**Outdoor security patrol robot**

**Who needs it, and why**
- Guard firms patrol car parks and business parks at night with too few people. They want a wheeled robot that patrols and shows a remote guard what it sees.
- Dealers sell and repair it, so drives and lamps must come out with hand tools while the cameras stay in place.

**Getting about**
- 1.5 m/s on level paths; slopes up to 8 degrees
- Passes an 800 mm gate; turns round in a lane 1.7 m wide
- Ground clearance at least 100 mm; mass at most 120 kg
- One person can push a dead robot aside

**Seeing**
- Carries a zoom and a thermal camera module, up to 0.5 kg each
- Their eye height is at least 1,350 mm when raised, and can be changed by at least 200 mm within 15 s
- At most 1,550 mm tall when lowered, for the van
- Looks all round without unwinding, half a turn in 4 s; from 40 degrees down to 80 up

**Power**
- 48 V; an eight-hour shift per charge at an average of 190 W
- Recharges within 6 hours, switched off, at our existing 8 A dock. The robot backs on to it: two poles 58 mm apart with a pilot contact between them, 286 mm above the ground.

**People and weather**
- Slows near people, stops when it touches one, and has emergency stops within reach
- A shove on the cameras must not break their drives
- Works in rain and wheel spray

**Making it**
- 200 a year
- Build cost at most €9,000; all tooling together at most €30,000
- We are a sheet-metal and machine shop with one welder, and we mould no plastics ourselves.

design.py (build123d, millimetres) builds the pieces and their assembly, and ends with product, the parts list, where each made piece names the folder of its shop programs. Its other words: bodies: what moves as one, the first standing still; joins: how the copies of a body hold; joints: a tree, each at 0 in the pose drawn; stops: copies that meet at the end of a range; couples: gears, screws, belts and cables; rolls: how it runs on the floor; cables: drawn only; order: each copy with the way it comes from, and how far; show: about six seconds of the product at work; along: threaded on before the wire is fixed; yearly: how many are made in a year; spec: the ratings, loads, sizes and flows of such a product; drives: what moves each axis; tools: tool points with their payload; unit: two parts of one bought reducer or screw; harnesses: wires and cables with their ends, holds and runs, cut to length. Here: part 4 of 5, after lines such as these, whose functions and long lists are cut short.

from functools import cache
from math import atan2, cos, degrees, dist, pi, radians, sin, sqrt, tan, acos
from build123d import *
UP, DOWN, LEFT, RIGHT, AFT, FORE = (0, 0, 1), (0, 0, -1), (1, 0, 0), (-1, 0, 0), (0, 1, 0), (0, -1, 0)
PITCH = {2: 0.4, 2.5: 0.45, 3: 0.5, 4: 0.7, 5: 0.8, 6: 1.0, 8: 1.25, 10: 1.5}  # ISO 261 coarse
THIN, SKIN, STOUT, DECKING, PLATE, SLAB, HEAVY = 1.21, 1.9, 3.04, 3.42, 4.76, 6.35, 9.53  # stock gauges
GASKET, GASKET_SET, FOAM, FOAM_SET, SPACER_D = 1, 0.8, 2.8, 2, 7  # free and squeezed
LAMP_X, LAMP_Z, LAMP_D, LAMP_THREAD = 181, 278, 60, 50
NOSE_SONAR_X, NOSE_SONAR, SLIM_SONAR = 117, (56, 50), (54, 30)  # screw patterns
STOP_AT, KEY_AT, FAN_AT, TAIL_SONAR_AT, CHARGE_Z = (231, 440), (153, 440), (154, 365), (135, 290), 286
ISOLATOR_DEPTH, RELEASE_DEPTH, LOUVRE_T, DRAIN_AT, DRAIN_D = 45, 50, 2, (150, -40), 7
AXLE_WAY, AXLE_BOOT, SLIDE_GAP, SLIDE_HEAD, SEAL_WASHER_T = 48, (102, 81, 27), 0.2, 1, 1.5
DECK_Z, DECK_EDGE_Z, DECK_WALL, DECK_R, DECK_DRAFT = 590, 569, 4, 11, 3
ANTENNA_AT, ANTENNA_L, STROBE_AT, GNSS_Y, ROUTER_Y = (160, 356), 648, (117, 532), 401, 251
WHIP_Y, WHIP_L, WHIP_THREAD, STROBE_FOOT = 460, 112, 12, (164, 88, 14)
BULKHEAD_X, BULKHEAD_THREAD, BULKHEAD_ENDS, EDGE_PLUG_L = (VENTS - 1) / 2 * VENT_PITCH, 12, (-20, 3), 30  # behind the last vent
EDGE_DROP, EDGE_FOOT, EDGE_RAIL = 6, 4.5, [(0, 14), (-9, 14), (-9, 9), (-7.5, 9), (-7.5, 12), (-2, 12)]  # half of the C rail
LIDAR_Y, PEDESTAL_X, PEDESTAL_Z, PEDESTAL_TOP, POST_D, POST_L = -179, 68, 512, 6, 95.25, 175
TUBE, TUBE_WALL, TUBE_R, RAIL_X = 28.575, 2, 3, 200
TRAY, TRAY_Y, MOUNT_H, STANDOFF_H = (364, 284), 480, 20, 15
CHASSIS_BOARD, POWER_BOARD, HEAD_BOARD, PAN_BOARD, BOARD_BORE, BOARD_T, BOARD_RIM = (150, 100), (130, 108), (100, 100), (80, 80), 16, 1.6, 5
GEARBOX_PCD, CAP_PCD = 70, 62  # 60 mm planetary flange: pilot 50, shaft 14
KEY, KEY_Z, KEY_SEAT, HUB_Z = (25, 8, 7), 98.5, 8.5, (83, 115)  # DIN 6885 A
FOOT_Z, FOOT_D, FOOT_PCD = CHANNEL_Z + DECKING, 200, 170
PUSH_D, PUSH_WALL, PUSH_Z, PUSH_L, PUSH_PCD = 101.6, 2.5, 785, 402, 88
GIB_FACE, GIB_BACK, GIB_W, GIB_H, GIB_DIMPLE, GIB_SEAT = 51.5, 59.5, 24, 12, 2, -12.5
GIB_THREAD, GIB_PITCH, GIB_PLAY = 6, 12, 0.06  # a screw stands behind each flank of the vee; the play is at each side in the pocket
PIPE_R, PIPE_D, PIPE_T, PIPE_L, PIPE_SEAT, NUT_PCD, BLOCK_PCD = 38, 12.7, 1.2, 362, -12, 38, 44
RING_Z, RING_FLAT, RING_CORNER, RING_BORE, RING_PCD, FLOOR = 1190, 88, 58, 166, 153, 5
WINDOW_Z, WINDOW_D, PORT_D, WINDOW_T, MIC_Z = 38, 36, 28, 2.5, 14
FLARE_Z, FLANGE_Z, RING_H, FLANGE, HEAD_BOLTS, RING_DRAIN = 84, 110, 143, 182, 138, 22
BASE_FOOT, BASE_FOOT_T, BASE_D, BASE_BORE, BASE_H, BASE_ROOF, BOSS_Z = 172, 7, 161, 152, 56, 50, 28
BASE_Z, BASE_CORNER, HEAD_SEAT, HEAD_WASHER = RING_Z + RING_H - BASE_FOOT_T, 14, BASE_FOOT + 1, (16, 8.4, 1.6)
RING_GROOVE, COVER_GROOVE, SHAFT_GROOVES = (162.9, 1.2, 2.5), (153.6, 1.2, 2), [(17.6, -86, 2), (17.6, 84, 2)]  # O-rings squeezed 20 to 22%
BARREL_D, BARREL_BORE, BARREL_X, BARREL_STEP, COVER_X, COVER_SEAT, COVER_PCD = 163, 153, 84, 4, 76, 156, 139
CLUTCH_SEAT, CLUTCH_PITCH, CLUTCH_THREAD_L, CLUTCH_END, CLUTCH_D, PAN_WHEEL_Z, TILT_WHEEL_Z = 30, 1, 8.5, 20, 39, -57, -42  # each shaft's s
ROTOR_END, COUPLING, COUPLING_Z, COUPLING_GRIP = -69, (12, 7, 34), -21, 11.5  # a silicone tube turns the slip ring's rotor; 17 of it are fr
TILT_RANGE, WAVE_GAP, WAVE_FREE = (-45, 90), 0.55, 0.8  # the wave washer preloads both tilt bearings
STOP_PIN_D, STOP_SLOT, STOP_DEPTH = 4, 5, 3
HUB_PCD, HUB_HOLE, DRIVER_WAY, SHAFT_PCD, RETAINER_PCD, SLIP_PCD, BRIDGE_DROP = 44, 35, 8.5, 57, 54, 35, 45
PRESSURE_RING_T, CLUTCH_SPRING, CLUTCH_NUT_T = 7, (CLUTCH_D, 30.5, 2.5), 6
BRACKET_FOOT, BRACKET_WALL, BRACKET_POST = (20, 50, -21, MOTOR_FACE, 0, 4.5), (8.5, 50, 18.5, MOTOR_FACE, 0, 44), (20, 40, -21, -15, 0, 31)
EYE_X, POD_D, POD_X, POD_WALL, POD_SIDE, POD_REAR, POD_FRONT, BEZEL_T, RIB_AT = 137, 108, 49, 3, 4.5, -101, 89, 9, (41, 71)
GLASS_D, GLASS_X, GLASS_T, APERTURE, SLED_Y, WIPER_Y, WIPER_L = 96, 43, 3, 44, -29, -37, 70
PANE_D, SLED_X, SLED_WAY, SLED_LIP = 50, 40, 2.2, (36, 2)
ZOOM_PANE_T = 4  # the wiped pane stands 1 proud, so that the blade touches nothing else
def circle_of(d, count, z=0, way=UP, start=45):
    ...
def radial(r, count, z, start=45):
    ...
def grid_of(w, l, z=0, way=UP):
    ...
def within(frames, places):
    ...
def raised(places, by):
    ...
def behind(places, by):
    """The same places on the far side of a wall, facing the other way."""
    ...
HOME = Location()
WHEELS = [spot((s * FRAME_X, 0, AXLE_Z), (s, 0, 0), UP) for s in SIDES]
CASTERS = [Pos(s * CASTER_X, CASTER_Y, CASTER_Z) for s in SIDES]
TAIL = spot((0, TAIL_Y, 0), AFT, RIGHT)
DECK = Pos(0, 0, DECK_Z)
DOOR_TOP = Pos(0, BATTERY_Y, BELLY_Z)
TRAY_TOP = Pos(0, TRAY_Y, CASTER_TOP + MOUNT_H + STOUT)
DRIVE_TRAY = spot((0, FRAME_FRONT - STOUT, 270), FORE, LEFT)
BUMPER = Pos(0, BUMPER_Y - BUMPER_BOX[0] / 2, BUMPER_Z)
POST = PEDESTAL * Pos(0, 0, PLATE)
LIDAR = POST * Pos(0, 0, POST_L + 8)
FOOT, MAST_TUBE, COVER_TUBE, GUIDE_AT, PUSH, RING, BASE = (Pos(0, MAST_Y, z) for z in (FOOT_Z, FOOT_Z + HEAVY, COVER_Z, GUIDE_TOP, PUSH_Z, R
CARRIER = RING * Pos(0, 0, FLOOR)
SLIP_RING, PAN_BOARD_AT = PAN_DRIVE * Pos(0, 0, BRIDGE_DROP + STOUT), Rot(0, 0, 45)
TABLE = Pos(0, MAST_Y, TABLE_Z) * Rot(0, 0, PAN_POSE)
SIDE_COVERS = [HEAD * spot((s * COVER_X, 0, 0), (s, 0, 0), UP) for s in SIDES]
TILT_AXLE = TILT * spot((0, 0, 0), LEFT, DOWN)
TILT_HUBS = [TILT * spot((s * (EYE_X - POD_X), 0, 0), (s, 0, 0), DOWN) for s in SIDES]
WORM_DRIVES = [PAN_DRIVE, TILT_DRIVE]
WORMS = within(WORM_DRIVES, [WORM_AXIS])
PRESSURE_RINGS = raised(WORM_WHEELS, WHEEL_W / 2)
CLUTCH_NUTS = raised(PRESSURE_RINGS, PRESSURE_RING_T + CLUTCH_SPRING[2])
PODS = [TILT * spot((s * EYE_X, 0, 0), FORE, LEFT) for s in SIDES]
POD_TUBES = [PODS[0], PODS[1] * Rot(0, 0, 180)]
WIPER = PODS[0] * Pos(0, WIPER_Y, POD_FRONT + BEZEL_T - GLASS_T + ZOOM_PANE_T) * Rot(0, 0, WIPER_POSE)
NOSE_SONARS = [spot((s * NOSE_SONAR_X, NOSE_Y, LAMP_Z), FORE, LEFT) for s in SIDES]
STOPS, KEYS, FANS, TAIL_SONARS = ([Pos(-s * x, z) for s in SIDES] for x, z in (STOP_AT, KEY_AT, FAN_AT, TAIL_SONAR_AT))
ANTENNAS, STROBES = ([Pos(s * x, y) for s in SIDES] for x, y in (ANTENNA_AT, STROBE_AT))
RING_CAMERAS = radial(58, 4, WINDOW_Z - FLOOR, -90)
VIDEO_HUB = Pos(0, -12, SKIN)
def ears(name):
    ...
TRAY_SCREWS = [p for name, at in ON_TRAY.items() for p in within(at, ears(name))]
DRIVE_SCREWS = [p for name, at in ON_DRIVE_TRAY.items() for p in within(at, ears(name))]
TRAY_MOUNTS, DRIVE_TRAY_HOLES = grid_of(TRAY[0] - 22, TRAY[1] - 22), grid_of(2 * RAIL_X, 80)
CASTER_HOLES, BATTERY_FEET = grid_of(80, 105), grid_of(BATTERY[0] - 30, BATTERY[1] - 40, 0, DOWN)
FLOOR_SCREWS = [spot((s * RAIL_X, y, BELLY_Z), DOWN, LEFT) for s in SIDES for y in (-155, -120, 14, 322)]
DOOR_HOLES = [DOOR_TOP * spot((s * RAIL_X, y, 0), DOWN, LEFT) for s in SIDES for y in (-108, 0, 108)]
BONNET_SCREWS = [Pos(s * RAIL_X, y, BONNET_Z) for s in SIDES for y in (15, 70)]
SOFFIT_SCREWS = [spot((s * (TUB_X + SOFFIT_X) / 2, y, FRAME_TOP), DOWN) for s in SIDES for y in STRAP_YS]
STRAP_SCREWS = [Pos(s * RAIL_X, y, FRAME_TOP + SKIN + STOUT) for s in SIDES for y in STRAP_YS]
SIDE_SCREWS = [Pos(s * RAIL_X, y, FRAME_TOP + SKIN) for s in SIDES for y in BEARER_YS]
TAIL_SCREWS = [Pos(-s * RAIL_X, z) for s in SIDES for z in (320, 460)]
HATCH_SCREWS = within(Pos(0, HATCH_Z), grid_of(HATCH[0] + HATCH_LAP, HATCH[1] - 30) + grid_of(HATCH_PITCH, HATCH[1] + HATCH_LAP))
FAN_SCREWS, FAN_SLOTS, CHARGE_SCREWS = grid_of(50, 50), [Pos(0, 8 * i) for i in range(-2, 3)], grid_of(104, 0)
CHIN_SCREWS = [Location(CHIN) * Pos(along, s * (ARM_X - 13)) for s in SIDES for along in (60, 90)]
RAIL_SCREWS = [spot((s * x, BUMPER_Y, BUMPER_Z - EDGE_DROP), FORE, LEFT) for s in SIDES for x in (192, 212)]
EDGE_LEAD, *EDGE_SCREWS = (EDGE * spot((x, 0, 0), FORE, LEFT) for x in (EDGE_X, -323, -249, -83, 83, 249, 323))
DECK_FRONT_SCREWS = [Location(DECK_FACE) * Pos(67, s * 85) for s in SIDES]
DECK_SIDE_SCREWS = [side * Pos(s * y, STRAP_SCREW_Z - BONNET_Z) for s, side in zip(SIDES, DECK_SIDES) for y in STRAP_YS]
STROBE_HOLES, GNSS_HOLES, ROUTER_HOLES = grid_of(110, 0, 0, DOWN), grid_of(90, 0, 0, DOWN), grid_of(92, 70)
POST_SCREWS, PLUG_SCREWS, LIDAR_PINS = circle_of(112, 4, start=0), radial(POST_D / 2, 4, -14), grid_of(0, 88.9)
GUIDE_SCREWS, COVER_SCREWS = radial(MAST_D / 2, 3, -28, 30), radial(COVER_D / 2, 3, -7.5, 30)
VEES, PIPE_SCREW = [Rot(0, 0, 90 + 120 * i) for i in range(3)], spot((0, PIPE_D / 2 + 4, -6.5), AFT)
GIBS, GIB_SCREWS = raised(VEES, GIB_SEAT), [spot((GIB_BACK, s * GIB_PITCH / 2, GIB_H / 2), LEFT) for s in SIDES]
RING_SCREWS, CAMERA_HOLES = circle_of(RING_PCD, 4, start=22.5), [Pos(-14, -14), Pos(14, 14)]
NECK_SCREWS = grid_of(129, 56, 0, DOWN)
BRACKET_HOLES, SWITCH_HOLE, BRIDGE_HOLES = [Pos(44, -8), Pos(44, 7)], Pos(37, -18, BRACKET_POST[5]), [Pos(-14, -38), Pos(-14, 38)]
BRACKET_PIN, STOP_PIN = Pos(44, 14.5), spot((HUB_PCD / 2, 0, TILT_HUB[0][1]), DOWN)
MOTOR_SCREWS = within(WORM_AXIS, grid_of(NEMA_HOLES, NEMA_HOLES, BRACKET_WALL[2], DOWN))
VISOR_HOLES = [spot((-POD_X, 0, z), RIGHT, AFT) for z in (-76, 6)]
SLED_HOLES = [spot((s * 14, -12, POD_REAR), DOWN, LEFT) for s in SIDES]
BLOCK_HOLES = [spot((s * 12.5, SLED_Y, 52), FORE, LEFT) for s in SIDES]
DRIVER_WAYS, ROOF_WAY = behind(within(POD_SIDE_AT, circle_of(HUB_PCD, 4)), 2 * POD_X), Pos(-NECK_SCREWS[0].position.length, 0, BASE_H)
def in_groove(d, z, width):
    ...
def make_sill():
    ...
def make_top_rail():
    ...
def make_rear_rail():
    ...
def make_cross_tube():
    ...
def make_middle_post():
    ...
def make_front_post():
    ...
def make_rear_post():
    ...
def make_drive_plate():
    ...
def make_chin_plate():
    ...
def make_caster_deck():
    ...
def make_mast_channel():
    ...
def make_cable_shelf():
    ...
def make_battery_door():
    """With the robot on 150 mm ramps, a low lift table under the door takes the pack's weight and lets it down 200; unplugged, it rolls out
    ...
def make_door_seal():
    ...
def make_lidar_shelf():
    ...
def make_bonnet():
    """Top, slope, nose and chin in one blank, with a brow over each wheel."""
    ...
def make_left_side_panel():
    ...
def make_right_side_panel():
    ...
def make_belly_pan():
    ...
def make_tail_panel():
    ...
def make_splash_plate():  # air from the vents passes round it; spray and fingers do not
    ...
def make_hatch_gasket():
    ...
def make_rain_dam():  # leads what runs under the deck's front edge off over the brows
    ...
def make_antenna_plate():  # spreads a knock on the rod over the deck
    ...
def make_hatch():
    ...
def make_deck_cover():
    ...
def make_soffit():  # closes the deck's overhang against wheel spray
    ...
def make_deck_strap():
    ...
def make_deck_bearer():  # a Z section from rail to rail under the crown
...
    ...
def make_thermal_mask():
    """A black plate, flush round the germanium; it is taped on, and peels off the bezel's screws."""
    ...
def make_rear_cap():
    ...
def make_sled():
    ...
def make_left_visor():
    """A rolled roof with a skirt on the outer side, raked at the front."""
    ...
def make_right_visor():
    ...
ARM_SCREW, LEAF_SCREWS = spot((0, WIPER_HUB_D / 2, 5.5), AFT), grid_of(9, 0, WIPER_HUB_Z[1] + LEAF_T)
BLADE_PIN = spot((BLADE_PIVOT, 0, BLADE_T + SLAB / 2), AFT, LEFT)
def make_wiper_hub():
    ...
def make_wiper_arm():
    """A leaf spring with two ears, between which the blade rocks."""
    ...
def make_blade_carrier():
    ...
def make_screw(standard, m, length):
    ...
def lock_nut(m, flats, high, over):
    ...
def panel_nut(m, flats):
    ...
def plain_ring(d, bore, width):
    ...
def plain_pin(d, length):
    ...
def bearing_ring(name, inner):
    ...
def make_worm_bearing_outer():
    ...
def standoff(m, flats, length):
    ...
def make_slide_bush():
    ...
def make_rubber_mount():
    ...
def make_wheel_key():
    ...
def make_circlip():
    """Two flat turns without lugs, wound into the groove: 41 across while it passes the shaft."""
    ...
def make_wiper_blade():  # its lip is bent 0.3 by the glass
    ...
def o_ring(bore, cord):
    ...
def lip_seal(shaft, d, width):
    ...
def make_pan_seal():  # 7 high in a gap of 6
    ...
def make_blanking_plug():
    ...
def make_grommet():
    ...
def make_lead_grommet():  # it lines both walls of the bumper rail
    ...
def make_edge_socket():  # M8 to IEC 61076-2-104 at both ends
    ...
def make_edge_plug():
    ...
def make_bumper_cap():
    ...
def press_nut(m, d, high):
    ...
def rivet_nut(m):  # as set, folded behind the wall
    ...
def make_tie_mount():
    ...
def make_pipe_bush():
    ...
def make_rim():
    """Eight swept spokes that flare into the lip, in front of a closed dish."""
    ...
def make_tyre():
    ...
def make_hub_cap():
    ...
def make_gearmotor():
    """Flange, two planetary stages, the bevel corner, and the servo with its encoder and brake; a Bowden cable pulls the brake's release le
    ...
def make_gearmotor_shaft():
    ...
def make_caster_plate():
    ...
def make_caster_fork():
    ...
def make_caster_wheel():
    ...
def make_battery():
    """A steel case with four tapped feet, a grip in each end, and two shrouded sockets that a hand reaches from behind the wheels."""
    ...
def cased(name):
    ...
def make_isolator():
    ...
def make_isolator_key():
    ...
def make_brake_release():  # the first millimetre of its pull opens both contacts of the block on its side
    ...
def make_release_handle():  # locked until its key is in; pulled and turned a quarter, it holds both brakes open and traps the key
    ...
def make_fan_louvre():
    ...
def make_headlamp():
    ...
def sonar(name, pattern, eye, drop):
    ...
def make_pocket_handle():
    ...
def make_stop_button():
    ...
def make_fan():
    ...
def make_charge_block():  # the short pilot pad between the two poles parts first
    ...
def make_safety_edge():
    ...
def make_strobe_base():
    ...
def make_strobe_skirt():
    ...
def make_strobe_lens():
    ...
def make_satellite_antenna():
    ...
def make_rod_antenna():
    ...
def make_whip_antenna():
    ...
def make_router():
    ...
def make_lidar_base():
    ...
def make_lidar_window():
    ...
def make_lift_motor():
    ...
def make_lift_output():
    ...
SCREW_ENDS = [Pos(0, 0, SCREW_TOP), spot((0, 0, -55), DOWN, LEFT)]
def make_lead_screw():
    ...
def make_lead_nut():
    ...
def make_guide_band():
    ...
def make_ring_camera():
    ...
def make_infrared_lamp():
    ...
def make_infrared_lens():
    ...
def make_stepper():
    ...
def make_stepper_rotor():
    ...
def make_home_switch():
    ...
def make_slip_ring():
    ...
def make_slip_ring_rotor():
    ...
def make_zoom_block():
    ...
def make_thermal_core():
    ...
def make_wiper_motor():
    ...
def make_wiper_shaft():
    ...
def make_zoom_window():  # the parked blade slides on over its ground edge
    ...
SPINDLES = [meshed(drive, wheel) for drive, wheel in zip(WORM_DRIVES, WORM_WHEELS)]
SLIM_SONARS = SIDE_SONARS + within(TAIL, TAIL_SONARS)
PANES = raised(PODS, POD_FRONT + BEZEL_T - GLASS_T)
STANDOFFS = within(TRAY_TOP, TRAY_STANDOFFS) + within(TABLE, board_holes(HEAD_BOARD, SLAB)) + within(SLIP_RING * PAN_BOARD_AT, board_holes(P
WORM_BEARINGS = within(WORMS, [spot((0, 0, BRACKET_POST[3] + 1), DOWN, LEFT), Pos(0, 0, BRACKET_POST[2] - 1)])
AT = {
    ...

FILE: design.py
    "Pan seal": raised([BASE], BASE_H),
    "Ring seal": [RING * in_groove(*RING_GROOVE)],
    "Cover seal": within(SIDE_COVERS, [in_groove(*COVER_GROOVE)]),
    "Hub seal": [TILT_AXLE * in_groove(*sizes) for sizes in SHAFT_GROOVES],
    "Blanking plug": [*within(POD_TUBES, DRIVER_WAYS), *behind([BASE * ROOF_WAY], BASE_H - BASE_ROOF)],
    "Sound vent": within(RING, radial(RING_FLAT - 5, 1, MIC_Z, -90)),
    "Head washer": within(BASE, grid_of(HEAD_BOLTS, HEAD_BOLTS, BASE_FOOT_T)),
    "Slip ring": [SLIP_RING],
    "Slip ring rotor": [SLIP_RING],
    "Rotor coupling": raised([TABLE], COUPLING_Z),
    "Stepper": WORMS,
    "Stepper rotor": SPINDLES,
    "Worm bearing inner": WORM_BEARINGS,
    "Worm bearing outer": WORM_BEARINGS,
    "Worm washer": behind(WORM_BEARINGS[1::2], 0),
    "Home switch": within(WORM_DRIVES, [SWITCH_HOLE]),
    "Home magnet": raised(within(PRESSURE_RINGS, [MAGNET_SEAT]), -2.3),
    "Clutch pin": raised(within(PRESSURE_RINGS, [CLUTCH_PIN]), -6),
    "Clutch spring": raised(PRESSURE_RINGS, PRESSURE_RING_T),
    "Tilt bearing inner": raised(SIDE_COVERS, -11),
    "Tilt bearing outer": raised(SIDE_COVERS, -11),
    "Tilt seal": raised(SIDE_COVERS, -1.5),
    "Wave washer": raised(SIDE_COVERS[1:], -11 - (WAVE_GAP + WAVE_FREE) / 2),
    "Tilt stop pin": raised([TILT_HUBS[0] * STOP_PIN], -4.5),
    "Bracket dowel": within(WORM_DRIVES, raised([BRACKET_PIN], -4)),
    "Zoom block": PODS[:1],
    "Thermal core": PODS[1:],
    "Wiper motor": PODS[:1],
    "Wiper shaft": [WIPER],
    "Wiper seal": raised([WIPER], -ZOOM_PANE_T - 1),
    "Wiper blade": [WIPER],
    "Blade pin": raised([WIPER * BLADE_PIN], -5),
    "Zoom window": PANES[:1],
    "Thermal window": PANES[1:],
}
CAP, BUTTON, GRUB = "ISO4762", "ISO7380", "ISO4026"
# Screws without a lock nut go in with medium thread locker, those through an outer wall of the head with thread sealant
SCREWS = {  # standard, thread, length, places
    "Gearbox screw": (CAP, 5, 25, within(WHEELS, circle_of(GEARBOX_PCD, 4, -SLAB - 8, DOWN))),
    "Axle cap screw": (BUTTON, 4, 16, within(WHEELS, circle_of(CAP_PCD, 4, 77))),
    "Wheel screw": (CAP, 8, 20, raised(WHEELS, HUB_Z[1] + PLATE)),
    "Caster bolt": (CAP, 10, 25, raised(within(CASTERS, CASTER_HOLES), DECKING)),  # heads up, 7 under the lowest screw of the sprung tray
    "Battery screw": (BUTTON, 6, 12, within(DOOR_TOP, raised(BATTERY_FEET, STOUT))),
    "Door screw": (BUTTON, 6, 20, raised(DOOR_HOLES, STOUT)),
    "Tray screw": (CAP, 5, 10, within(TRAY_TOP, TRAY_MOUNTS)),
    "Unit screw": (CAP, 4, 8, within(TRAY_TOP, TRAY_SCREWS)),
    "Drive screw": (CAP, 4, 8, within(DRIVE_TRAY, DRIVE_SCREWS)),
    "Drive tray screw": (BUTTON, 4, 12, within(DRIVE_TRAY, DRIVE_TRAY_HOLES)),
    "Board screw": (BUTTON, 3, 6, raised(STANDOFFS, STANDOFF_H + BOARD_T)),
    "Floor screw": (BUTTON, 4, 12, FLOOR_SCREWS),
    "Bonnet screw": (BUTTON, 4, 16, raised(BONNET_SCREWS, SLIDE_GAP + SLIDE_HEAD)),
    "Strap screw": (BUTTON, 4, 16, STRAP_SCREWS),
    "Soffit screw": (BUTTON, 4, 8, SOFFIT_SCREWS),
    "Side screw": (BUTTON, 4, 12, raised(SIDE_SCREWS, SKIN)),
    "Tail screw": (BUTTON, 4, 12, within(TAIL, TAIL_SCREWS)),
    "Hatch screw": (BUTTON, 4, 10, within(TAIL, raised(HATCH_SCREWS, FOAM_SET + SKIN))),
    "Fan screw": (BUTTON, 4, 35, within(TAIL, within(FANS, raised(FAN_SCREWS, LOUVRE_T)))),
    "Charge screw": (BUTTON, 4, 10, within(TAIL * Pos(0, CHARGE_Z, 4), CHARGE_SCREWS)),
    "Nose sonar screw": (BUTTON, 3, 6, within(NOSE_SONARS, grid_of(*NOSE_SONAR, 2))),
    "Slim sonar screw": (BUTTON, 3, 6, within(SLIM_SONARS, grid_of(*SLIM_SONAR, 2))),
    "Chin screw": (BUTTON, 6, 12, raised(CHIN_SCREWS, STOUT)),
    "Rail screw": (CAP, 5, 8, raised(RAIL_SCREWS, TUBE_WALL)),
    "Edge screw": (BUTTON, 4, 12, raised(within(BUMPER, EDGE_SCREWS), -EDGE_RAIL[-1][0])),
    "Deck screw": (BUTTON, 4, 10, DECK_FRONT_SCREWS + DECK_SIDE_SCREWS),
    "Fitting screw": (BUTTON, 4, 10, within(DECK, raised(within(STROBES, STROBE_HOLES) + within(Pos(0, GNSS_Y), GNSS_HOLES), DECK_WALL))),
    "Router screw": (BUTTON, 4, 12, raised(AT["Sealing washer"], SEAL_WASHER_T)),
    "Post screw": (BUTTON, 4, 20, within(POST, POST_SCREWS)),
    "Plug screw": (BUTTON, 4, 10, within(LIDAR, PLUG_SCREWS)),
    "Lidar screw": (CAP, 6, 30, behind([LIDAR], 20)),
    "Foot bolt": (CAP, 8, 25, within(FOOT, circle_of(FOOT_PCD, 6, HEAVY, start=0))),
    "Block screw": (CAP, 4, 20, within(FOOT, circle_of(BLOCK_PCD, 4, -12, DOWN, 0))),
    "Lift motor screw": (CAP, 4, 45, within(FOOT, circle_of(BLOCK_PCD, 4, -54, DOWN))),
    "Stop screw": (BUTTON, 5, 12, raised(within(FOOT, SCREW_ENDS), STOUT)),
    "Nut screw": (CAP, 5, 20, within(PUSH, circle_of(NUT_PCD, 4, -33, DOWN))),
    "Piston screw": (CAP, 5, 35, within(PUSH, circle_of(PUSH_PCD, 4, -25, DOWN))),
    "Guide screw": (BUTTON, 4, 12, within(GUIDE_AT, GUIDE_SCREWS)),
    "Gib screw": (GRUB, GIB_THREAD, 8, within(GUIDE_AT, within(GIBS, raised(GIB_SCREWS, 8 - GIB_DIMPLE)))),
    "Pipe set screw": (GRUB, 4, 4, [FOOT * Pos(0, PIPE_R) * PIPE_SCREW]),
    "Cover tube screw": (BUTTON, 4, 12, within(GUIDE_AT, COVER_SCREWS)),
    "Carrier screw": (CAP, 5, 20, within(CARRIER, circle_of(PUSH_PCD, 4, SKIN))),
    "Camera screw": (CAP, 2, 6, raised(within(CARRIER, within(RING_CAMERAS, CAMERA_HOLES)), 4)),
    "Video hub screw": (CAP, 4, 10, within(CARRIER * VIDEO_HUB, ears("Video hub"))),
    "Ring screw": (CAP, 5, 14, within(RING, raised(RING_SCREWS, FLOOR + 7))),
    "Head bolt": (CAP, 8, 25, raised(AT["Head washer"], HEAD_WASHER[2])),
    "Retainer screw": (BUTTON, 3, 8, within(BASE, circle_of(RETAINER_PCD, 3, BASE_H + THIN))),
    "Shaft screw": (CAP, 4, 12, within(TABLE, circle_of(SHAFT_PCD, 4, 13))),
    "Neck screw": (BUTTON, 4, 16, within(TABLE, NECK_SCREWS)),
    "Bracket screw": (CAP, 4, 12, within(WORM_DRIVES, raised(BRACKET_HOLES, BRACKET_FOOT[5]))),
    "Stepper screw": (BUTTON, 3, 8, within(WORM_DRIVES, MOTOR_SCREWS)),
    "Switch screw": (CAP, 2.5, 10, within(WORM_DRIVES, raised([SWITCH_HOLE], 5))),
    "Worm end screw": (CAP, 2.5, 5, behind(WORM_BEARINGS[1::2], 0.5)),
    "Worm set screw": (GRUB, 3, 4, within(SPINDLES, [WORM_SCREW])),
    "Clutch set screw": (GRUB, 3, 4, raised(within(CLUTCH_NUTS, [NUT_SCREW]), -0.5)),
    "Hub set screw": (GRUB, 6, 8, raised(within(TILT_HUBS, [HUB_SCREW]), -0.3)),
    "Wiper set screw": (GRUB, 3, 5, raised([WIPER * ARM_SCREW], -0.5)),
    "Leaf screw": (CAP, 2, 4, within(WIPER, LEAF_SCREWS)),
    "Bridge screw": (BUTTON, 4, 10, within(SLIP_RING, BRIDGE_HOLES)),
    "Slip ring screw": (BUTTON, 3, 6, within(SLIP_RING, circle_of(SLIP_PCD, 3, 2.5, start=60))),
    "Side cover screw": (BUTTON, 4, 16, within(SIDE_COVERS, circle_of(COVER_PCD, 4, 8))),
    "Housing screw": (CAP, 4, 12, within(TILT_HUBS, circle_of(HUB_PCD, 4, POD_SIDE))),
    "Bezel screw": (BUTTON, 3, 10, within(PODS, grid_of(*RIB_AT, POD_FRONT + BEZEL_T - GLASS_T - 2))),
    "Rear cap screw": (BUTTON, 3, 10, within(PODS, grid_of(*RIB_AT, POD_REAR - STOUT, DOWN))),
    "Sled screw": (BUTTON, 3, 8, within(PODS, raised(SLED_HOLES, STOUT))),
    "Zoom screw": (BUTTON, 3, 10, within(PODS[0], raised(BLOCK_HOLES, 2))),
    "Thermal screw": (BUTTON, 3, 8, within(PODS[1], BLOCK_HOLES)),
    "Visor screw": (BUTTON, 3, 6, within(POD_TUBES, raised(VISOR_HOLES, THIN))),
}
AT.update({name: row[3] for name, row in SCREWS.items()})


def placed(name, piece=None):
    piece = piece or make_screw(*SCREWS[name][:3])
    return [place * piece for place in AT[name]]


if __name__ == "__main__":
    assembly = Compound(children=[
        *placed("Sill", make_sill()),  # Sill
        *placed("Top rail", make_top_rail()),  # Top rail
        *placed("Rear rail", make_rear_rail()),  # Rear rail
        *placed("Cross tube", make_cross_tube()),  # Cross tube
        *placed("Front post", make_front_post()),  # Front post
        *placed("Middle post", make_middle_post()),  # Middle post
        *placed("Rear post", make_rear_post()),  # Rear post
        *placed("Drive plate", make_drive_plate()),  # Drive plate
        *placed("Chin plate", make_chin_plate()),  # Chin plate
        *placed("Caster deck", make_caster_deck()),  # Caster deck
        *placed("Mast channel", make_mast_channel()),  # Mast channel
        *placed("Cable shelf", make_cable_shelf()),  # Cable shelf
        *placed("Battery door", make_battery_door()),  # Battery door
        *placed("Door seal", make_door_seal()),  # Door seal
        *placed("Lidar shelf", make_lidar_shelf()),  # Lidar shelf
        *placed("Bonnet", make_bonnet()),  # Bonnet
        *placed("Left side panel", make_left_side_panel()),  # Left side panel
        *placed("Right side panel", make_right_side_panel()),  # Right side panel
        *placed("Belly pan", make_belly_pan()),  # Belly pan
        *placed("Tail panel", make_tail_panel()),  # Tail panel
        *placed("Hatch", make_hatch()),  # Hatch
        *placed("Hatch gasket", make_hatch_gasket()),  # Hatch gasket
        *placed("Rain dam", make_rain_dam()),  # Rain dam
        *placed("Antenna plate", make_antenna_plate()),  # Antenna plate
        *placed("Deck cover", make_deck_cover()),  # Deck cover
        *placed("Splash plate", make_splash_plate()),  # Splash plate
        *placed("Soffit", make_soffit()),  # Soffit
        *placed("Deck strap", make_deck_strap()),  # Deck strap
        *placed("Deck bearer", make_deck_bearer()),  # Deck bearer
        *placed("Deck pad", make_deck_pad()),  # Deck pad
        *placed("Nose strip", make_nose_strip()),  # Nose strip
        *placed("Corner strip", make_corner_strip()),  # Corner strip
        *placed("Left side strip", make_left_side_strip()),  # Left side strip
        *placed("Right side strip", make_right_side_strip()),  # Right side strip
        *placed("Left bumper arm", make_left_bumper_arm()),  # Left bumper arm
        *placed("Right bumper arm", make_right_bumper_arm()),  # Right bumper arm
        *placed("Bumper rail", make_bumper_rail()),  # Bumper rail
        *placed("Edge rail", make_edge_rail()),  # Edge rail
        *placed("Pedestal", make_pedestal()),  # Pedestal
        *placed("Post foot", make_post_foot()),  # Post foot
        *placed("Lidar post", make_lidar_post()),  # Lidar post
        *placed("Post plug", make_post_plug()),  # Post plug
        *placed("Lidar cap", make_lidar_cap()),  # Lidar cap
        *placed("Electronics tray", make_electronics_tray()),  # Electronics tray
        *placed("Drive tray", make_drive_tray()),  # Drive tray
        *placed("Chassis board", make_chassis_board()),  # Chassis board
        *placed("Power board", make_power_board()),  # Power board
        *placed("Head board", make_head_board()),  # Head board
        *placed("Pan board", make_pan_board()),  # Pan board
        *placed("Axle housing", make_axle_housing()),  # Axle housing
        *placed("Axle cap", make_axle_cap()),  # Axle cap
        *placed("Axle", make_axle()),  # Axle
        *placed("Inner spacer", make_inner_spacer()),  # Inner spacer
        *placed("Outer spacer", make_outer_spacer()),  # Outer spacer
        *placed("Wheel washer", make_wheel_washer()),  # Wheel washer
        *placed("Mast foot", make_mast_foot()),  # Mast foot
        *placed("Mast tube", make_mast_tube()),  # Mast tube
        *placed("Cover tube", make_cover_tube()),  # Cover tube
        *placed("Cable pipe", make_cable_pipe()),  # Cable pipe
        *placed("Pipe socket", make_pipe_socket()),  # Pipe socket
        *placed("Coil guard", make_coil_guard()),  # Coil guard
        *placed("Lift block", make_lift_block()),  # Lift block
        *placed("Guide ring", make_guide_ring()),  # Guide ring
        *placed("Gib", make_gib()),  # Gib
        *placed("Piston", make_piston()),  # Piston
        *placed("Push tube", make_push_tube()),  # Push tube
        *placed("Stop washer", make_stop_washer()),  # Stop washer
        *placed("Collar", make_collar()),  # Collar
        *placed("Collar seal", make_collar_seal()),  # Collar seal
        *placed("Sleeve", make_sleeve()),  # Sleeve
        *placed("Ring base", make_ring_base()),  # Ring base
        *placed("Camera ring", make_camera_ring()),  # Camera ring
        *placed("Camera carrier", make_camera_carrier()),  # Camera carrier
        *placed("Pan base", make_pan_base()),  # Pan base
        *placed("Pan spacer", make_pan_spacer()),  # Pan spacer
        *placed("Pan sleeve", make_pan_sleeve()),  # Pan sleeve
        *placed("Bearing retainer", make_bearing_retainer()),  # Bearing retainer
        *placed("Pan shaft", make_pan_shaft()),  # Pan shaft
        *placed("Turntable", make_turntable()),  # Turntable
        *placed("Slip ring bridge", make_slip_ring_bridge()),  # Slip ring bridge
        *placed("Head body", make_head_body()),  # Head body
        *placed("Side cover", make_side_cover()),  # Side cover
        *placed("Tilt shaft", make_tilt_shaft()),  # Tilt shaft
        *placed("Tilt hub", make_tilt_hub()),  # Tilt hub
        *placed("Worm bracket", make_worm_bracket()),  # Worm bracket
        *placed("Worm", make_worm()),  # Worm
        *placed("Worm wheel", make_worm_wheel()),  # Worm wheel
        *placed("Pressure ring", make_pressure_ring()),  # Pressure ring
        *placed("Clutch nut", make_clutch_nut()),  # Clutch nut
        *placed("Camera housing", make_camera_housing()),  # Camera housing
        *placed("Bezel", make_bezel()),  # Bezel
        *placed("Thermal mask", make_thermal_mask()),  # Thermal mask
        *placed("Rear cap", make_rear_cap()),  # Rear cap
        *placed("Sled", make_sled()),  # Sled
        *placed("Left visor", make_left_visor()),  # Left visor
        *placed("Right visor", make_right_visor()),  # Right visor
        *placed("Wiper hub", make_wiper_hub()),  # Wiper hub
        *placed("Wiper arm", make_wiper_arm()),  # Wiper arm
        *placed("Blade carrier", make_blade_carrier()),  # Blade carrier
        *placed("Head gasket", make_head_gasket()),  # Head gasket
        *placed("Hub gasket", make_hub_gasket()),  # Hub gasket
        *placed("Housing gasket", make_housing_gasket()),  # Housing gasket
        *placed("Gearmotor", make_gearmotor()),  # Gearmotor
        *placed("Gearmotor shaft", make_gearmotor_shaft()),  # Gearmotor shaft
        *placed("Axle bearing inner", bearing_ring("6205", True)),  # Axle bearing inner
        *placed("Axle bearing outer", bearing_ring("6205", False)),  # Axle bearing outer
        *placed("Axle seal", lip_seal(32, 45, 7)),  # Axle seal
        *placed("Axle boot", plain_ring(*AXLE_BOOT)),  # Axle boot
        *placed("Wheel key", make_wheel_key()),  # Wheel key

        *placed("Rim", make_rim()),  # Rim
        *placed("Tyre", make_tyre()),  # Tyre
        *placed("Hub cap", make_hub_cap()),  # Hub cap
        *placed("Caster plate", make_caster_plate()),  # Caster plate
        *placed("Caster fork", make_caster_fork()),  # Caster fork
        *placed("Caster wheel", make_caster_wheel()),  # Caster wheel
        *placed("Caster nut", lock_nut(10, 16, 8.4, 11.4)),  # Caster nut
        *placed("Foot nut", lock_nut(8, 13, 6.8, 9.2)),  # Foot nut
        *placed("Battery", make_battery()),  # Battery
        *placed("Rubber mount", make_rubber_mount()),  # Rubber mount
        *placed("Mount nut", lock_nut(5, 8, 4.7, 6.2)),  # Mount nut
        *placed("Fan nut", lock_nut(4, 7, 3.2, 5)),  # Fan nut
        *placed("Hatch spacer", plain_ring(SPACER_D, 4.3, FOAM_SET)),  # Hatch spacer
        *placed("Post spacer", plain_ring(SPACER_D, 4.3, PEDESTAL_TOP)),  # Post spacer
        *placed("Slide bush", make_slide_bush()),  # Slide bush
        *placed("Computer", cased("Computer")),  # Computer
        *placed("Safety relay", cased("Safety relay")),  # Safety relay
        *placed("Contactor", cased("Contactor")),  # Contactor
        *placed("Isolator", make_isolator()),  # Isolator
        *placed("Isolator key", make_isolator_key()),  # Isolator key
        *placed("Brake release", make_brake_release()),  # Brake release
        *placed("Release handle", make_release_handle()),  # Release handle
        *placed("Converter", cased("Converter")),  # Converter
        *placed("Servo drive", cased("Servo drive")),  # Servo drive
        *placed("Speaker", cased("Speaker")),  # Speaker
        *placed("Brake resistor", cased("Brake resistor")),  # Brake resistor
        *placed("Board standoff", standoff(3, 5.5, STANDOFF_H)),  # Board standoff
        *placed("Bridge standoff", standoff(4, 7, BRIDGE_DROP)),  # Bridge standoff
        *placed("Headlamp", make_headlamp()),  # Headlamp
        *placed("Lamp nut", panel_nut(LAMP_THREAD, 60)),  # Lamp nut
        *placed("Nose sonar", sonar("Nose sonar", NOSE_SONAR, 24, 8)),  # Nose sonar
        *placed("Slim sonar", sonar("Slim sonar", SLIM_SONAR, 18, 0)),  # Slim sonar
        *placed("Pocket handle", make_pocket_handle()),  # Pocket handle
        *placed("Stop button", make_stop_button()),  # Stop button
        *placed("Button nut", panel_nut(22, 27)),  # Button nut
        *placed("Fan louvre", make_fan_louvre()),  # Fan louvre
        *placed("Fan", make_fan()),  # Fan
        *placed("Charge block", make_charge_block()),  # Charge block
        *placed("Safety edge", make_safety_edge()),  # Safety edge
        *placed("Strobe base", make_strobe_base()),  # Strobe base
        *placed("Strobe skirt", make_strobe_skirt()),  # Strobe skirt
        *placed("Blue lens", make_strobe_lens()),  # Blue lens
        *placed("Red lens", make_strobe_lens()),  # Red lens
        *placed("Satellite antenna", make_satellite_antenna()),  # Satellite antenna
        *placed("Rod antenna", make_rod_antenna()),  # Rod antenna
        *placed("Antenna nut", panel_nut(16, 24)),  # Antenna nut
        *placed("Whip antenna", make_whip_antenna()),  # Whip antenna
        *placed("Whip nut", panel_nut(WHIP_THREAD, 17)),  # Whip nut
        *placed("Sealing washer", plain_ring(9, 4.1, SEAL_WASHER_T)),  # Sealing washer
        *placed("Router", make_router()),  # Router
        *placed("Lidar base", make_lidar_base()),  # Lidar base
        *placed("Lidar window", make_lidar_window()),  # Lidar window
        *placed("Lidar dowel", plain_pin(4, 10)),  # Lidar dowel
        *placed("Lift motor", make_lift_motor()),  # Lift motor
        *placed("Lift output", make_lift_output()),  # Lift output
        *placed("Lead screw", make_lead_screw()),  # Lead screw
        *placed("Lead nut", make_lead_nut()),  # Lead nut
        *placed("Guide band", make_guide_band()),  # Guide band
        *placed("Lift bearing inner", bearing_ring("6201", True)),  # Lift bearing inner
        *placed("Lift bearing outer", bearing_ring("6201", False)),  # Lift bearing outer
        *placed("Lead grommet", make_lead_grommet()),  # Lead grommet
        *placed("Edge socket", make_edge_socket()),  # Edge socket
        *placed("Socket nut", panel_nut(BULKHEAD_THREAD, 17)),  # Socket nut
        *placed("Edge plug", make_edge_plug()),  # Edge plug
        *placed("Bumper cap", make_bumper_cap()),  # Bumper cap
        *placed("Press nut M3", press_nut(3, 6.3, 1.5)),  # Press nut M3
        *placed("Press nut M4", press_nut(4, 7.9, 2)),  # Press nut M4
        *placed("Press nut M5", press_nut(5, 8.7, 2)),  # Press nut M5
        *placed("Rivet nut M4", rivet_nut(4)),  # Rivet nut M4
        *placed("Rivet nut M6", rivet_nut(6)),  # Rivet nut M6
        *placed("Tie mount", make_tie_mount()),  # Tie mount
        *placed("Pipe bush", make_pipe_bush()),  # Pipe bush
        *placed("Grommet", make_grommet()),  # Grommet
        *placed("Video hub", cased("Video hub")),  # Video hub
        *placed("Ring camera", make_ring_camera()),  # Ring camera
        *placed("Ring window", plain_pin(WINDOW_D - 1, WINDOW_T)),  # Ring window
        *placed("Infrared lamp", make_infrared_lamp()),  # Infrared lamp
        *placed("Infrared lens", make_infrared_lens()),  # Infrared lens
        *placed("Pan bearing inner", bearing_ring("6807", True)),  # Pan bearing inner
        *placed("Pan bearing outer", bearing_ring("6807", False)),  # Pan bearing outer
        *placed("Circlip", make_circlip()),  # Circlip
        *placed("Pan seal", make_pan_seal()),  # Pan seal
        *placed("Ring seal", o_ring(162, 2)),  # Ring seal
        *placed("Cover seal", o_ring(153, 1.5)),  # Cover seal
        *placed("Hub seal", o_ring(17, 1.5)),  # Hub seal
        *placed("Blanking plug", make_blanking_plug()),  # Blanking plug
        *placed("Sound vent", plain_pin(4.1, 3)),  # Sound vent
        *placed("Head washer", plain_ring(*HEAD_WASHER)),  # Head washer
        *placed("Slip ring", make_slip_ring()),  # Slip ring
        *placed("Slip ring rotor", make_slip_ring_rotor()),  # Slip ring rotor
        *placed("Rotor coupling", plain_ring(*COUPLING)),  # Rotor coupling
        *placed("Stepper", make_stepper()),  # Stepper
        *placed("Stepper rotor", make_stepper_rotor()),  # Stepper rotor
        *placed("Worm bearing inner", bearing_ring("695", True)),  # Worm bearing inner
        *placed("Worm bearing outer", make_worm_bearing_outer()),  # Worm bearing outer
        *placed("Worm washer", plain_ring(6, 2.7, 0.5)),  # Worm washer
        *placed("Home switch", make_home_switch()),  # Home switch
        *placed("Home magnet", plain_pin(4, 2)),  # Home magnet
        *placed("Clutch pin", plain_pin(3, 6)),  # Clutch pin
        *placed("Clutch spring", plain_ring(*CLUTCH_SPRING)),  # Clutch spring
        *placed("Tilt bearing inner", bearing_ring("6804", True)),  # Tilt bearing inner
        *placed("Tilt bearing outer", bearing_ring("6804", False)),  # Tilt bearing outer
        *placed("Tilt seal", lip_seal(20, 28, 4)),  # Tilt seal
        *placed("Wave washer", plain_ring(23.6, 20.2, WAVE_FREE)),  # Wave washer
        *placed("Tilt stop pin", plain_pin(STOP_PIN_D, 8)),  # Tilt stop pin
        *placed("Bracket dowel", plain_pin(3, 8)),  # Bracket dowel
        *placed("Zoom block", make_zoom_block()),  # Zoom block
        *placed("Thermal core", make_thermal_core()),  # Thermal core
        *placed("Wiper motor", make_wiper_motor()),  # Wiper motor
        *placed("Wiper shaft", make_wiper_shaft()),  # Wiper shaft
        *placed("Wiper seal", o_ring(4, 1.5)),  # Wiper seal
        *placed("Wiper blade", make_wiper_blade()),  # Wiper blade
        *placed("Blade pin", plain_pin(3, 10)),  # Blade pin
        *placed("Zoom window", make_zoom_window()),  # Zoom window
        *placed("Thermal window", plain_pin(PANE_D, GLASS_T)),  # Thermal window
        *placed("Gearbox screw"),  # Gearbox screw
        *placed("Axle cap screw"),  # Axle cap screw
        *placed("Wheel screw"),  # Wheel screw
        *placed("Caster bolt"),  # Caster bolt
        *placed("Battery screw"),  # Battery screw
        *placed("Door screw"),  # Door screw
        *placed("Tray screw"),  # Tray screw
        *placed("Unit screw"),  # Unit screw
        *placed("Drive screw"),  # Drive screw
        *placed("Drive tray screw"),  # Drive tray screw
        *placed("Board screw"),  # Board screw
        *placed("Floor screw"),  # Floor screw
        *placed("Bonnet screw"),  # Bonnet screw
        *placed("Strap screw"),  # Strap screw
        *placed("Soffit screw"),  # Soffit screw
        *placed("Side screw"),  # Side screw
        *placed("Tail screw"),  # Tail screw
        *placed("Hatch screw"),  # Hatch screw
        *placed("Fan screw"),  # Fan screw
        *placed("Charge screw"),  # Charge screw
        *placed("Nose sonar screw"),  # Nose sonar screw
        *placed("Slim sonar screw"),  # Slim sonar screw
        *placed("Chin screw"),  # Chin screw
        *placed("Rail screw"),  # Rail screw
        *placed("Edge screw"),  # Edge screw
        *placed("Deck screw"),  # Deck screw
        *placed("Fitting screw"),  # Fitting screw
        *placed("Router screw"),  # Router screw
        *placed("Post screw"),  # Post screw
        *placed("Plug screw"),  # Plug screw
        *placed("Lidar screw"),  # Lidar screw
        *placed("Foot bolt"),  # Foot bolt
        *placed("Block screw"),  # Block screw
        *placed("Lift motor screw"),  # Lift motor screw
        *placed("Stop screw"),  # Stop screw
        *placed("Nut screw"),  # Nut screw
        *placed("Piston screw"),  # Piston screw
        *placed("Guide screw"),  # Guide screw
        *placed("Gib screw"),  # Gib screw
        *placed("Pipe set screw"),  # Pipe set screw
        *placed("Cover tube screw"),  # Cover tube screw
        *placed("Carrier screw"),  # Carrier screw
        *placed("Camera screw"),  # Camera screw
        *placed("Video hub screw"),  # Video hub screw
        *placed("Ring screw"),  # Ring screw
        *placed("Head bolt"),  # Head bolt
        *placed("Retainer screw"),  # Retainer screw
        *placed("Shaft screw"),  # Shaft screw
        *placed("Neck screw"),  # Neck screw
        *placed("Bracket screw"),  # Bracket screw
        *placed("Stepper screw"),  # Stepper screw
        *placed("Switch screw"),  # Switch screw
        *placed("Worm end screw"),  # Worm end screw
        *placed("Worm set screw"),  # Worm set screw
        *placed("Clutch set screw"),  # Clutch set screw
        *placed("Hub set screw"),  # Hub set screw
        *placed("Wiper set screw"),  # Wiper set screw
        *placed("Leaf screw"),  # Leaf screw
        *placed("Bridge screw"),  # Bridge screw
        *placed("Slip ring screw"),  # Slip ring screw
        *placed("Side cover screw"),  # Side cover screw
        *placed("Housing screw"),  # Housing screw
        *placed("Bezel screw"),  # Bezel screw
        *placed("Rear cap screw"),  # Rear cap screw
        *placed("Sled screw"),  # Sled screw
        *placed("Zoom screw"),  # Zoom screw
        *placed("Thermal screw"),  # Thermal screw
        *placed("Visor screw"),  # Visor screw
    ])


# ======== The product
STEEL, STAINLESS, ACETAL = "mild steel S235", "stainless steel 304", "acetal (POM)"
EPDM, SPONGE = "rubber EPDM", "foam"  # the foam is closed-cell EPDM
SHEET, ALLOY, PROFILE, CASTING = "aluminium 5052-H32", "aluminium 6061-T6", "aluminium 6063-T6", "aluminium A356"
WHITE, IVORY, FRAME_PAINT, BARE, BLACK, RUBBER, TINT = "#f1f3f6 paint", "#e9eddd plastic", "dark grey paint", "aluminium", "black plastic", "black rubber", "#14161a plastic"
SERVO = "servo gearmotor 48 V 400 W 3000 rpm, with 0.9 N m spring brake and hand release, 17-bit absolute encoder and right-angle planetary gearbox 30:1"
WHEEL = "scooter wheel: 10 inch cast rim, bore 25 with keyway, and tubeless tyre 3.00-10"
CASTER = "swivel plate castor, 210 mm rubber wheel, double ball race, 150 kg"
STROBE, SCANNER, INFRARED = "LED strobe 24 V 5 W", "16-line lidar, PoE 10 W", "infrared LED lamp 36 mm, 24 V 1 W"
LIFTER = "DC motor 24 V 50 W with worm gearbox 15:1, 300 rpm, 1 N m, hollow output, with Hall counter and two limit switches"
SPINDLE = "lead screw Tr16x4 with machined ends and bronze flange nut"
SLIP, STEPPER = "capsule slip ring 22 mm, 6 ways of 2 A and two Ethernet channels on twisted pairs", "stepper motor NEMA 17 x 34, 0.28 N m, 1 A, short D-cut shaft 5 x 12"
FLANGED = "flanged ball bearing F695, 5 x 13 x 4"
MAIN_SWITCH, PULL = "battery isolator switch 60 V 63 A with removable key, 22 mm", "key-locked pull handle with two Bowden cables and two positively opening NC contacts, 22 mm"
WIPER_DRIVE = "geared DC motor 16 mm, 24 V 2 W, 30 rpm, 0.2 N m, with end switches"


def made(name, material, finish, **more):
    return {name: {"folder": name.lower().replace(" ", "_"), "material": material, "finish": finish, **more}}


def bought(name, what, finish=None, grams=None, material=None, **more):
    entry = {"bought": what, "finish": finish, "grams": grams, "material": material, **more}
    return {name: {key: value for key, value in entry.items() if value is not None}}


def point(place, x=0, y=0, z=0):
    return [round(v, 3) for v in (place * Pos(x, y, z)).position]


def way(place, direction=UP):
    return [round(v, 6) for v in (place * Pos(direction)).position - place.position]


def tapped(places, m, depth, pitch=None):
    return [{"male": False, "d": m, "pitch": pitch or PITCH[m], "from": point(p), "to": point(p, z=-depth)} for p in places]


def stud(m, length, pitch=None):
    return [{"male": True, "d": m, "pitch": pitch or PITCH[m], "from": [0, 0, 0], "to": [0, 0, -length]}]


def clutch_thread(start, length, male=True):
    return [{"male": male, "d": CLUTCH_SEAT, "pitch": CLUTCH_PITCH, "from": [0, 0, start], "to": [0, 0, start + length]}]


# Lamps, sonars, strobes, antennas, buttons, lidar and charge block come with their panel gaskets, and the thermal window is germanium
PIECES = {
    **made("Sill", STEEL, FRAME_PAINT),
    **made("Top rail", STEEL, FRAME_PAINT),
    **made("Rear rail", STEEL, FRAME_PAINT),
    **made("Cross tube", STEEL, FRAME_PAINT),
    **made("Front post", STEEL, FRAME_PAINT),
    **made("Middle post", STEEL, FRAME_PAINT),
    **made("Rear post", STEEL, FRAME_PAINT),
    **made("Drive plate", STEEL, FRAME_PAINT),
    **made("Chin plate", STEEL, FRAME_PAINT),
    **made("Caster deck", STEEL, FRAME_PAINT),
    **made("Mast channel", STEEL, FRAME_PAINT),
    **made("Cable shelf", STEEL, FRAME_PAINT),
    **made("Battery door", SHEET, FRAME_PAINT),
    **made("Door seal", SPONGE, RUBBER),
    **made("Lidar shelf", STEEL, FRAME_PAINT),
    **made("Bonnet", SHEET, WHITE),
    **made("Left side panel", SHEET, WHITE),
    **made("Right side panel", SHEET, WHITE),
    **made("Belly pan", SHEET, FRAME_PAINT),
    **made("Tail panel", SHEET, WHITE),
    **made("Hatch", SHEET, WHITE),
    **made("Hatch gasket", SPONGE, RUBBER),
    **made("Rain dam", EPDM, RUBBER),
    **made("Antenna plate", SHEET, BARE),
    **made("Deck cover", "ABS", WHITE),
    **made("Splash plate", SHEET, "black paint"),
    **made("Soffit", SHEET, WHITE),
    **made("Deck strap", SHEET, BARE),
    **made("Deck bearer", SHEET, BARE),
    **made("Deck pad", SPONGE, RUBBER),
    **made("Nose strip", "ASA", IVORY),
    **made("Corner strip", "ASA", IVORY),
    **made("Left side strip", "ASA", IVORY),
    **made("Right side strip", "ASA", IVORY),
    **made("Left bumper arm", STEEL, WHITE),
    **made("Right bumper arm", STEEL, WHITE),
    **made("Bumper rail", PROFILE, WHITE),
    **made("Edge rail", PROFILE, BARE),
    **made("Pedestal", "ASA", WHITE),
    **made("Post foot", ALLOY, WHITE),
    **made("Lidar post", ALLOY, WHITE),
    **made("Post plug", ALLOY, WHITE),
    **made("Lidar cap", ALLOY, WHITE),
    **made("Electronics tray", SHEET, BARE),
    **made("Drive tray", SHEET, BARE),
    **made("Chassis board", "FR4", "green plastic"),
    **made("Power board", "FR4", "green plastic"),
    **made("Head board", "FR4", "green plastic"),
    **made("Pan board", "FR4", "green plastic"),
    **made("Axle housing", ALLOY, BARE),
    **made("Axle cap", ALLOY, BARE),
    **made("Axle", "alloy steel 42CrMo4", "zinc steel"),
    **made("Inner spacer", STAINLESS, "stainless steel"),
    **made("Outer spacer", ALLOY, BARE),
    **made("Wheel washer", STEEL, "zinc steel"),
    **made("Mast foot", ALLOY, WHITE),
    **made("Mast tube", ALLOY, WHITE),
    **made("Cover tube", ALLOY, WHITE),
    **made("Cable pipe", ALLOY, BARE),
    **made("Pipe socket", ALLOY, WHITE),
    **made("Coil guard", SHEET, BARE),
    **made("Lift block", ALLOY, BARE),
    **made("Guide ring", ALLOY, BARE),
    **made("Gib", ACETAL, "white plastic"),
    **made("Piston", ALLOY, BARE),
    **made("Push tube", PROFILE, BARE),
    **made("Stop washer", STEEL, "zinc steel"),
    **made("Collar", ALLOY, WHITE),
    **made("Collar seal", EPDM, RUBBER),
    **made("Sleeve", ALLOY, WHITE),
    **made("Ring base", ALLOY, WHITE),
    **made("Camera ring", CASTING, WHITE),
    **made("Camera carrier", SHEET, BARE),
    **made("Pan base", CASTING, WHITE),
    **made("Pan spacer", ALLOY, BARE),
    **made("Pan sleeve", ALLOY, BARE),
    **made("Bearing retainer", STAINLESS, "stainless steel"),
    **made("Pan shaft", "aluminium 7075-T6", BARE, threads=clutch_thread(PAN_WHEEL_Z - CLUTCH_END, CLUTCH_THREAD_L)),
    **made("Turntable", ALLOY, BARE),
    **made("Slip ring bridge", SHEET, BARE),
    **made("Head body", CASTING, WHITE),
    **made("Side cover", ALLOY, WHITE),
    **made("Tilt shaft", "stainless steel 303", "stainless steel", threads=clutch_thread(TILT_WHEEL_Z + CLUTCH_END, -CLUTCH_THREAD_L)),
    **made("Tilt hub", ALLOY, BARE),
    **made("Worm bracket", ALLOY, BARE),
    **made("Worm", "case-hardening steel 16MnCr5", "blackened steel"),
    **made("Worm wheel", "phosphor bronze", "bronze"),
    **made("Pressure ring", "stainless steel 303", "stainless steel"),
    **made("Clutch nut", "brass C360", "brass", threads=clutch_thread(0, CLUTCH_NUT_T, male=False)),
    **made("Camera housing", PROFILE, WHITE),
    **made("Bezel", ALLOY, WHITE),
    **made("Thermal mask", SHEET, "#14161a paint"),
    **made("Rear cap", SHEET, WHITE),
    **made("Sled", SHEET, BARE),
    **made("Left visor", SHEET, WHITE),
    **made("Right visor", SHEET, WHITE),
    **made("Wiper hub", ALLOY, BARE),
    **made("Wiper arm", "stainless spring steel 301", "stainless steel"),
    **made("Blade carrier", ALLOY, BARE),
    **made("Head gasket", EPDM, RUBBER),
    **made("Hub gasket", EPDM, RUBBER),
    **made("Housing gasket", EPDM, RUBBER),
    **bought("Gearmotor", SERVO, BLACK, 3800),
    **bought("Gearmotor shaft", SERVO, "steel", 100),
    **bought("Axle bearing inner", "BEARING 6205"),
    **bought("Axle bearing outer", "BEARING 6205"),
    **bought("Axle seal", "radial lip seal 32 x 45 x 7", RUBBER, 10, "rubber NBR"),
    **bought("Axle boot", "closed-cell EPDM sleeve 81 x 102 x 27", RUBBER, 10, SPONGE),
    **bought("Wheel key", "parallel key DIN 6885 A 8 x 7 x 25", "steel", 10, "steel C45"),
    **bought("Rim", WHEEL, BARE, 1900, CASTING, inside="black paint"),
    **bought("Tyre", WHEEL, RUBBER, 2200, "rubber NR"),
    **bought("Hub cap", "snap-in hub cap 66 mm", "chrome", 25, "ABS"),
    **bought("Caster plate", CASTER, "zinc steel", 600),
    **bought("Caster fork", CASTER, "dark grey paint", 800),
    **bought("Caster wheel", CASTER, RUBBER, 1400),
    **bought("Caster nut", "ISO7040 M10"),
    **bought("Foot nut", "ISO7040 M8"),
    **bought("Battery", "LiFePO4 battery pack 48 V 40 Ah with BMS protection, RS-485 gauge, 30 A fuse, thermistor and touch-safe sockets", "#28407a paint", 18000, threads=tapped(BATTERY_FEET, 6, 11)),
    **bought("Rubber mount", "vibration mount 20 x 20, M5 male and female", BLACK, 18, threads=stud(5, 10) + tapped([Pos(0, 0, MOUNT_H)], 5, 8)),
    **bought("Mount nut", "ISO7040 M5"),
    **bought("Fan nut", "ISO10511 M4"),
    **bought("Hatch spacer", "spacer sleeve 4.3 x 7 x 2", BARE, material=ALLOY),
    **bought("Post spacer", "spacer sleeve 4.3 x 7 x 6", BARE, material=ALLOY),
    **bought("Slide bush", "flanged spacer bush 4.3 x 7 x 2.1", "stainless steel", material=STAINLESS),
    **bought("Computer", "fanless video computer 24 V 40 W with PoE switch, CAN, inertial unit and audio amplifier", "dark grey paint", 1100),
    **bought("Safety relay", "two-function safety relay 24 V 3 W: two-channel stop input with 24 V start input, contactor monitoring, two instant 6 A and three delayed contacts; "
             "8k2 edge input with automatic reset and two outputs of its own", "yellow plastic", 180),
    **bought("Contactor", "DC contactor 60 V 60 A with mirror contact, coil 24 V 3 W with suppressor", "grey plastic", 220),
    **bought("Isolator", MAIN_SWITCH, "grey plastic", 130, threads=stud(22, 12, 1)),
    **bought("Isolator key", MAIN_SWITCH, "red plastic", 10),
    **bought("Brake release", PULL, "zinc steel", 220, threads=stud(22, 12, 1)),
    **bought("Release handle", PULL, BLACK, 30),
    **bought("Converter", "DC-DC converter 48 V to 24 V, 10 A", BARE, 320),
    **bought("Servo drive", "servo drive 48 V, 15 A and 30 A peak, CANopen, with 24 V logic supply, brake chopper, quick-stop input, two-channel STO and safe-direction inputs and safe brake output", BLACK, 420),
    **bought("Speaker", "weatherproof loudspeaker 8 ohm 10 W", BLACK, 250),
    **bought("Brake resistor", "aluminium-housed resistor 12 ohm 50 W, 1.2 kJ pulse, with thermal fuse and leads", BARE, 60),
    **bought("Board standoff", "hex standoff M3 x 15, male and female", "brass", 3, "brass C360", threads=stud(3, 6) + tapped([Pos(0, 0, STANDOFF_H)], 3, 8)),
    **bought("Bridge standoff", "hex standoff M4 x 45, male and female", "brass", 14, "brass C360", threads=stud(4, 6) + tapped([Pos(0, 0, BRIDGE_DROP)], 4, 8)),
    **bought("Headlamp", "LED lamp 60 mm, 24 V 6 W", "#f8f8ff plastic", 90, threads=stud(LAMP_THREAD, 28, 1.5)),
    **bought("Lamp nut", "lock nut M50 x 1.5", BLACK, 10, "PA6", threads=tapped([Pos(0, 0, 5)], LAMP_THREAD, 5, 1.5)),
    **bought("Nose sonar", "twin ultrasonic sensor 5 V 0.2 W, RS-485, square plate", "white plastic", 45),
    **bought("Slim sonar", "twin ultrasonic sensor 5 V 0.2 W, RS-485, slim plate", "white plastic", 30),
    **bought("Pocket handle", "recessed pull 76 x 50", "dark grey plastic", 20, "ABS"),
    **bought("Stop button", "emergency stop button 22 mm, two NC contacts", "red plastic", 45, threads=stud(22, 20, 1)),
    **bought("Button nut", "lock nut M22 x 1", "zinc steel", 8, threads=tapped([Pos(0, 0, 5)], 22, 5, 1)),
    **bought("Fan louvre", "louvred rain guard 60 x 60", "white plastic", 8, "ASA"),
    **bought("Fan", "fan 60 x 20, 24 V 2 W, with filter", BLACK, 55),
    **bought("Charge block", "sprung charging contact block 60 V 15 A, two poles and a pilot", BLACK, 90),
    **bought("Safety edge", "safety edge 28 x 37 with 8k2 end resistor", "#24282e rubber", 380, EPDM),
    **bought("Strobe base", STROBE, "chrome", 140, threads=tapped(STROBE_HOLES, 4, 8)),
    **bought("Strobe skirt", STROBE, RUBBER, 10),
    **bought("Blue lens", STROBE, "#2a50e0 plastic", 70),
    **bought("Red lens", STROBE, "#e83038 plastic", 70),
    **bought("Satellite antenna", "GNSS antenna 132 x 80", "white plastic", 180, threads=tapped(GNSS_HOLES, 4, 8)),
    **bought("Rod antenna", "glass-fibre rod antenna 20 x 650 with bulkhead base", "#9aa0a6 paint", 260, threads=stud(16, 14, 1)),
    **bought("Antenna nut", "lock nut M16 x 1", "zinc steel", 10, threads=tapped([Pos(0, 0, 5)], 16, 5, 1)),
    **bought("Whip antenna", "whip antenna 2.4 GHz, 112 high, with bulkhead base", BLACK, 20, threads=stud(WHIP_THREAD, 13, 1)),
    **bought("Whip nut", "lock nut M12 x 1", "zinc steel", 5, threads=tapped([Pos(0, 0, 5)], WHIP_THREAD, 5, 1)),
    **bought("Sealing washer", "bonded sealing washer M4", "stainless steel", material=STAINLESS),
    **bought("Router", "5G router with GNSS receiver, PoE 8 W", "dark grey paint", 320, threads=tapped(ROUTER_HOLES, 4, 8)),
    **bought("Lidar base", SCANNER, "#7d838c paint", 400, threads=tapped(behind([HOME], 0), 6, 12)),
    **bought("Lidar window", SCANNER, "#101a2c plastic", 500),
    **bought("Lidar dowel", "ISO2338 4x10"),
    **bought("Lift motor", LIFTER, "zinc steel", 520),
    **bought("Lift output", LIFTER, "steel", 40),
    **bought("Lead screw", SPINDLE, "steel", 480, "steel C45", threads=tapped(SCREW_ENDS, 5, 12)),
    **bought("Lead nut", SPINDLE, "bronze", 190, "phosphor bronze"),
    **bought("Guide band", "PTFE-bronze guide tape 9.7 x 1.5, cut to 374", "#5a4632 plastic", 17, "PTFE", flexible=True),
    **bought("Lift bearing inner", "BEARING 6201"),
    **bought("Lift bearing outer", "BEARING 6201"),
    **bought("Lead grommet", "slit sleeve grommet 3.4 x 12, cut to 19", RUBBER, material=EPDM),
    **bought("Edge socket", "M8 panel feed-through, 3 poles, IP67", "zinc steel", 14, threads=stud(BULKHEAD_THREAD, -BULKHEAD_ENDS[0], 1) + tapped([Pos(0, 0, BULKHEAD_ENDS[1])], 8, 7, 1)),
    **bought("Socket nut", "lock nut M12 x 1", "zinc steel", 5, threads=tapped([Pos(0, 0, 5)], BULKHEAD_THREAD, 5, 1)),
    **bought("Edge plug", "M8 cable plug for soldering, 3 poles, IP67", BLACK, 6, threads=stud(8, 6, 1)),
    **bought("Bumper cap", "ribbed insert for 19 x 44.5 x 2 box section", "white plastic", material="LDPE"),
    **bought("Press nut M3", "CLINCH M3"),
    **bought("Press nut M4", "CLINCH M4"),
    **bought("Press nut M5", "CLINCH M5"),
    **bought("Rivet nut M4", "knurled thin-head rivet nut M4", "zinc steel", material=STEEL, set=True, threads=tapped([Pos(0, 0, -3.2)], 4, 5.5)),
    **bought("Rivet nut M6", "knurled thin-head rivet nut M6", "zinc steel", material=STEEL, set=True, threads=tapped([Pos(0, 0, -3.2)], 6, 9.5)),
    **bought("Tie mount", "adhesive cable tie mount 12.5 x 12.5", "white plastic", material="PA6"),
    **bought("Pipe bush", "strain-relief bush 4.6 x 10.3", RUBBER, 1, EPDM),
    **bought("Grommet", "cable grommet 4.6 x 12.5", RUBBER, 2, EPDM),
    **bought("Video hub", "panoramic video hub 24 V 5 W with single-pair Ethernet switch and microphone", "dark grey paint", 70),
    **bought("Ring camera", "board camera 34 x 34, 5 V 1 W, with wide lens", BLACK, 20),
    **bought("Ring window", "tinted glass disc 35 x 2.5", TINT, 6, "glass"),
    **bought("Infrared lamp", INFRARED, BLACK, 18),
    **bought("Infrared lens", INFRARED, "chrome", 1),
    **bought("Pan bearing inner", "sealed ball bearing 6807, 35 x 47 x 7", "steel", 10),
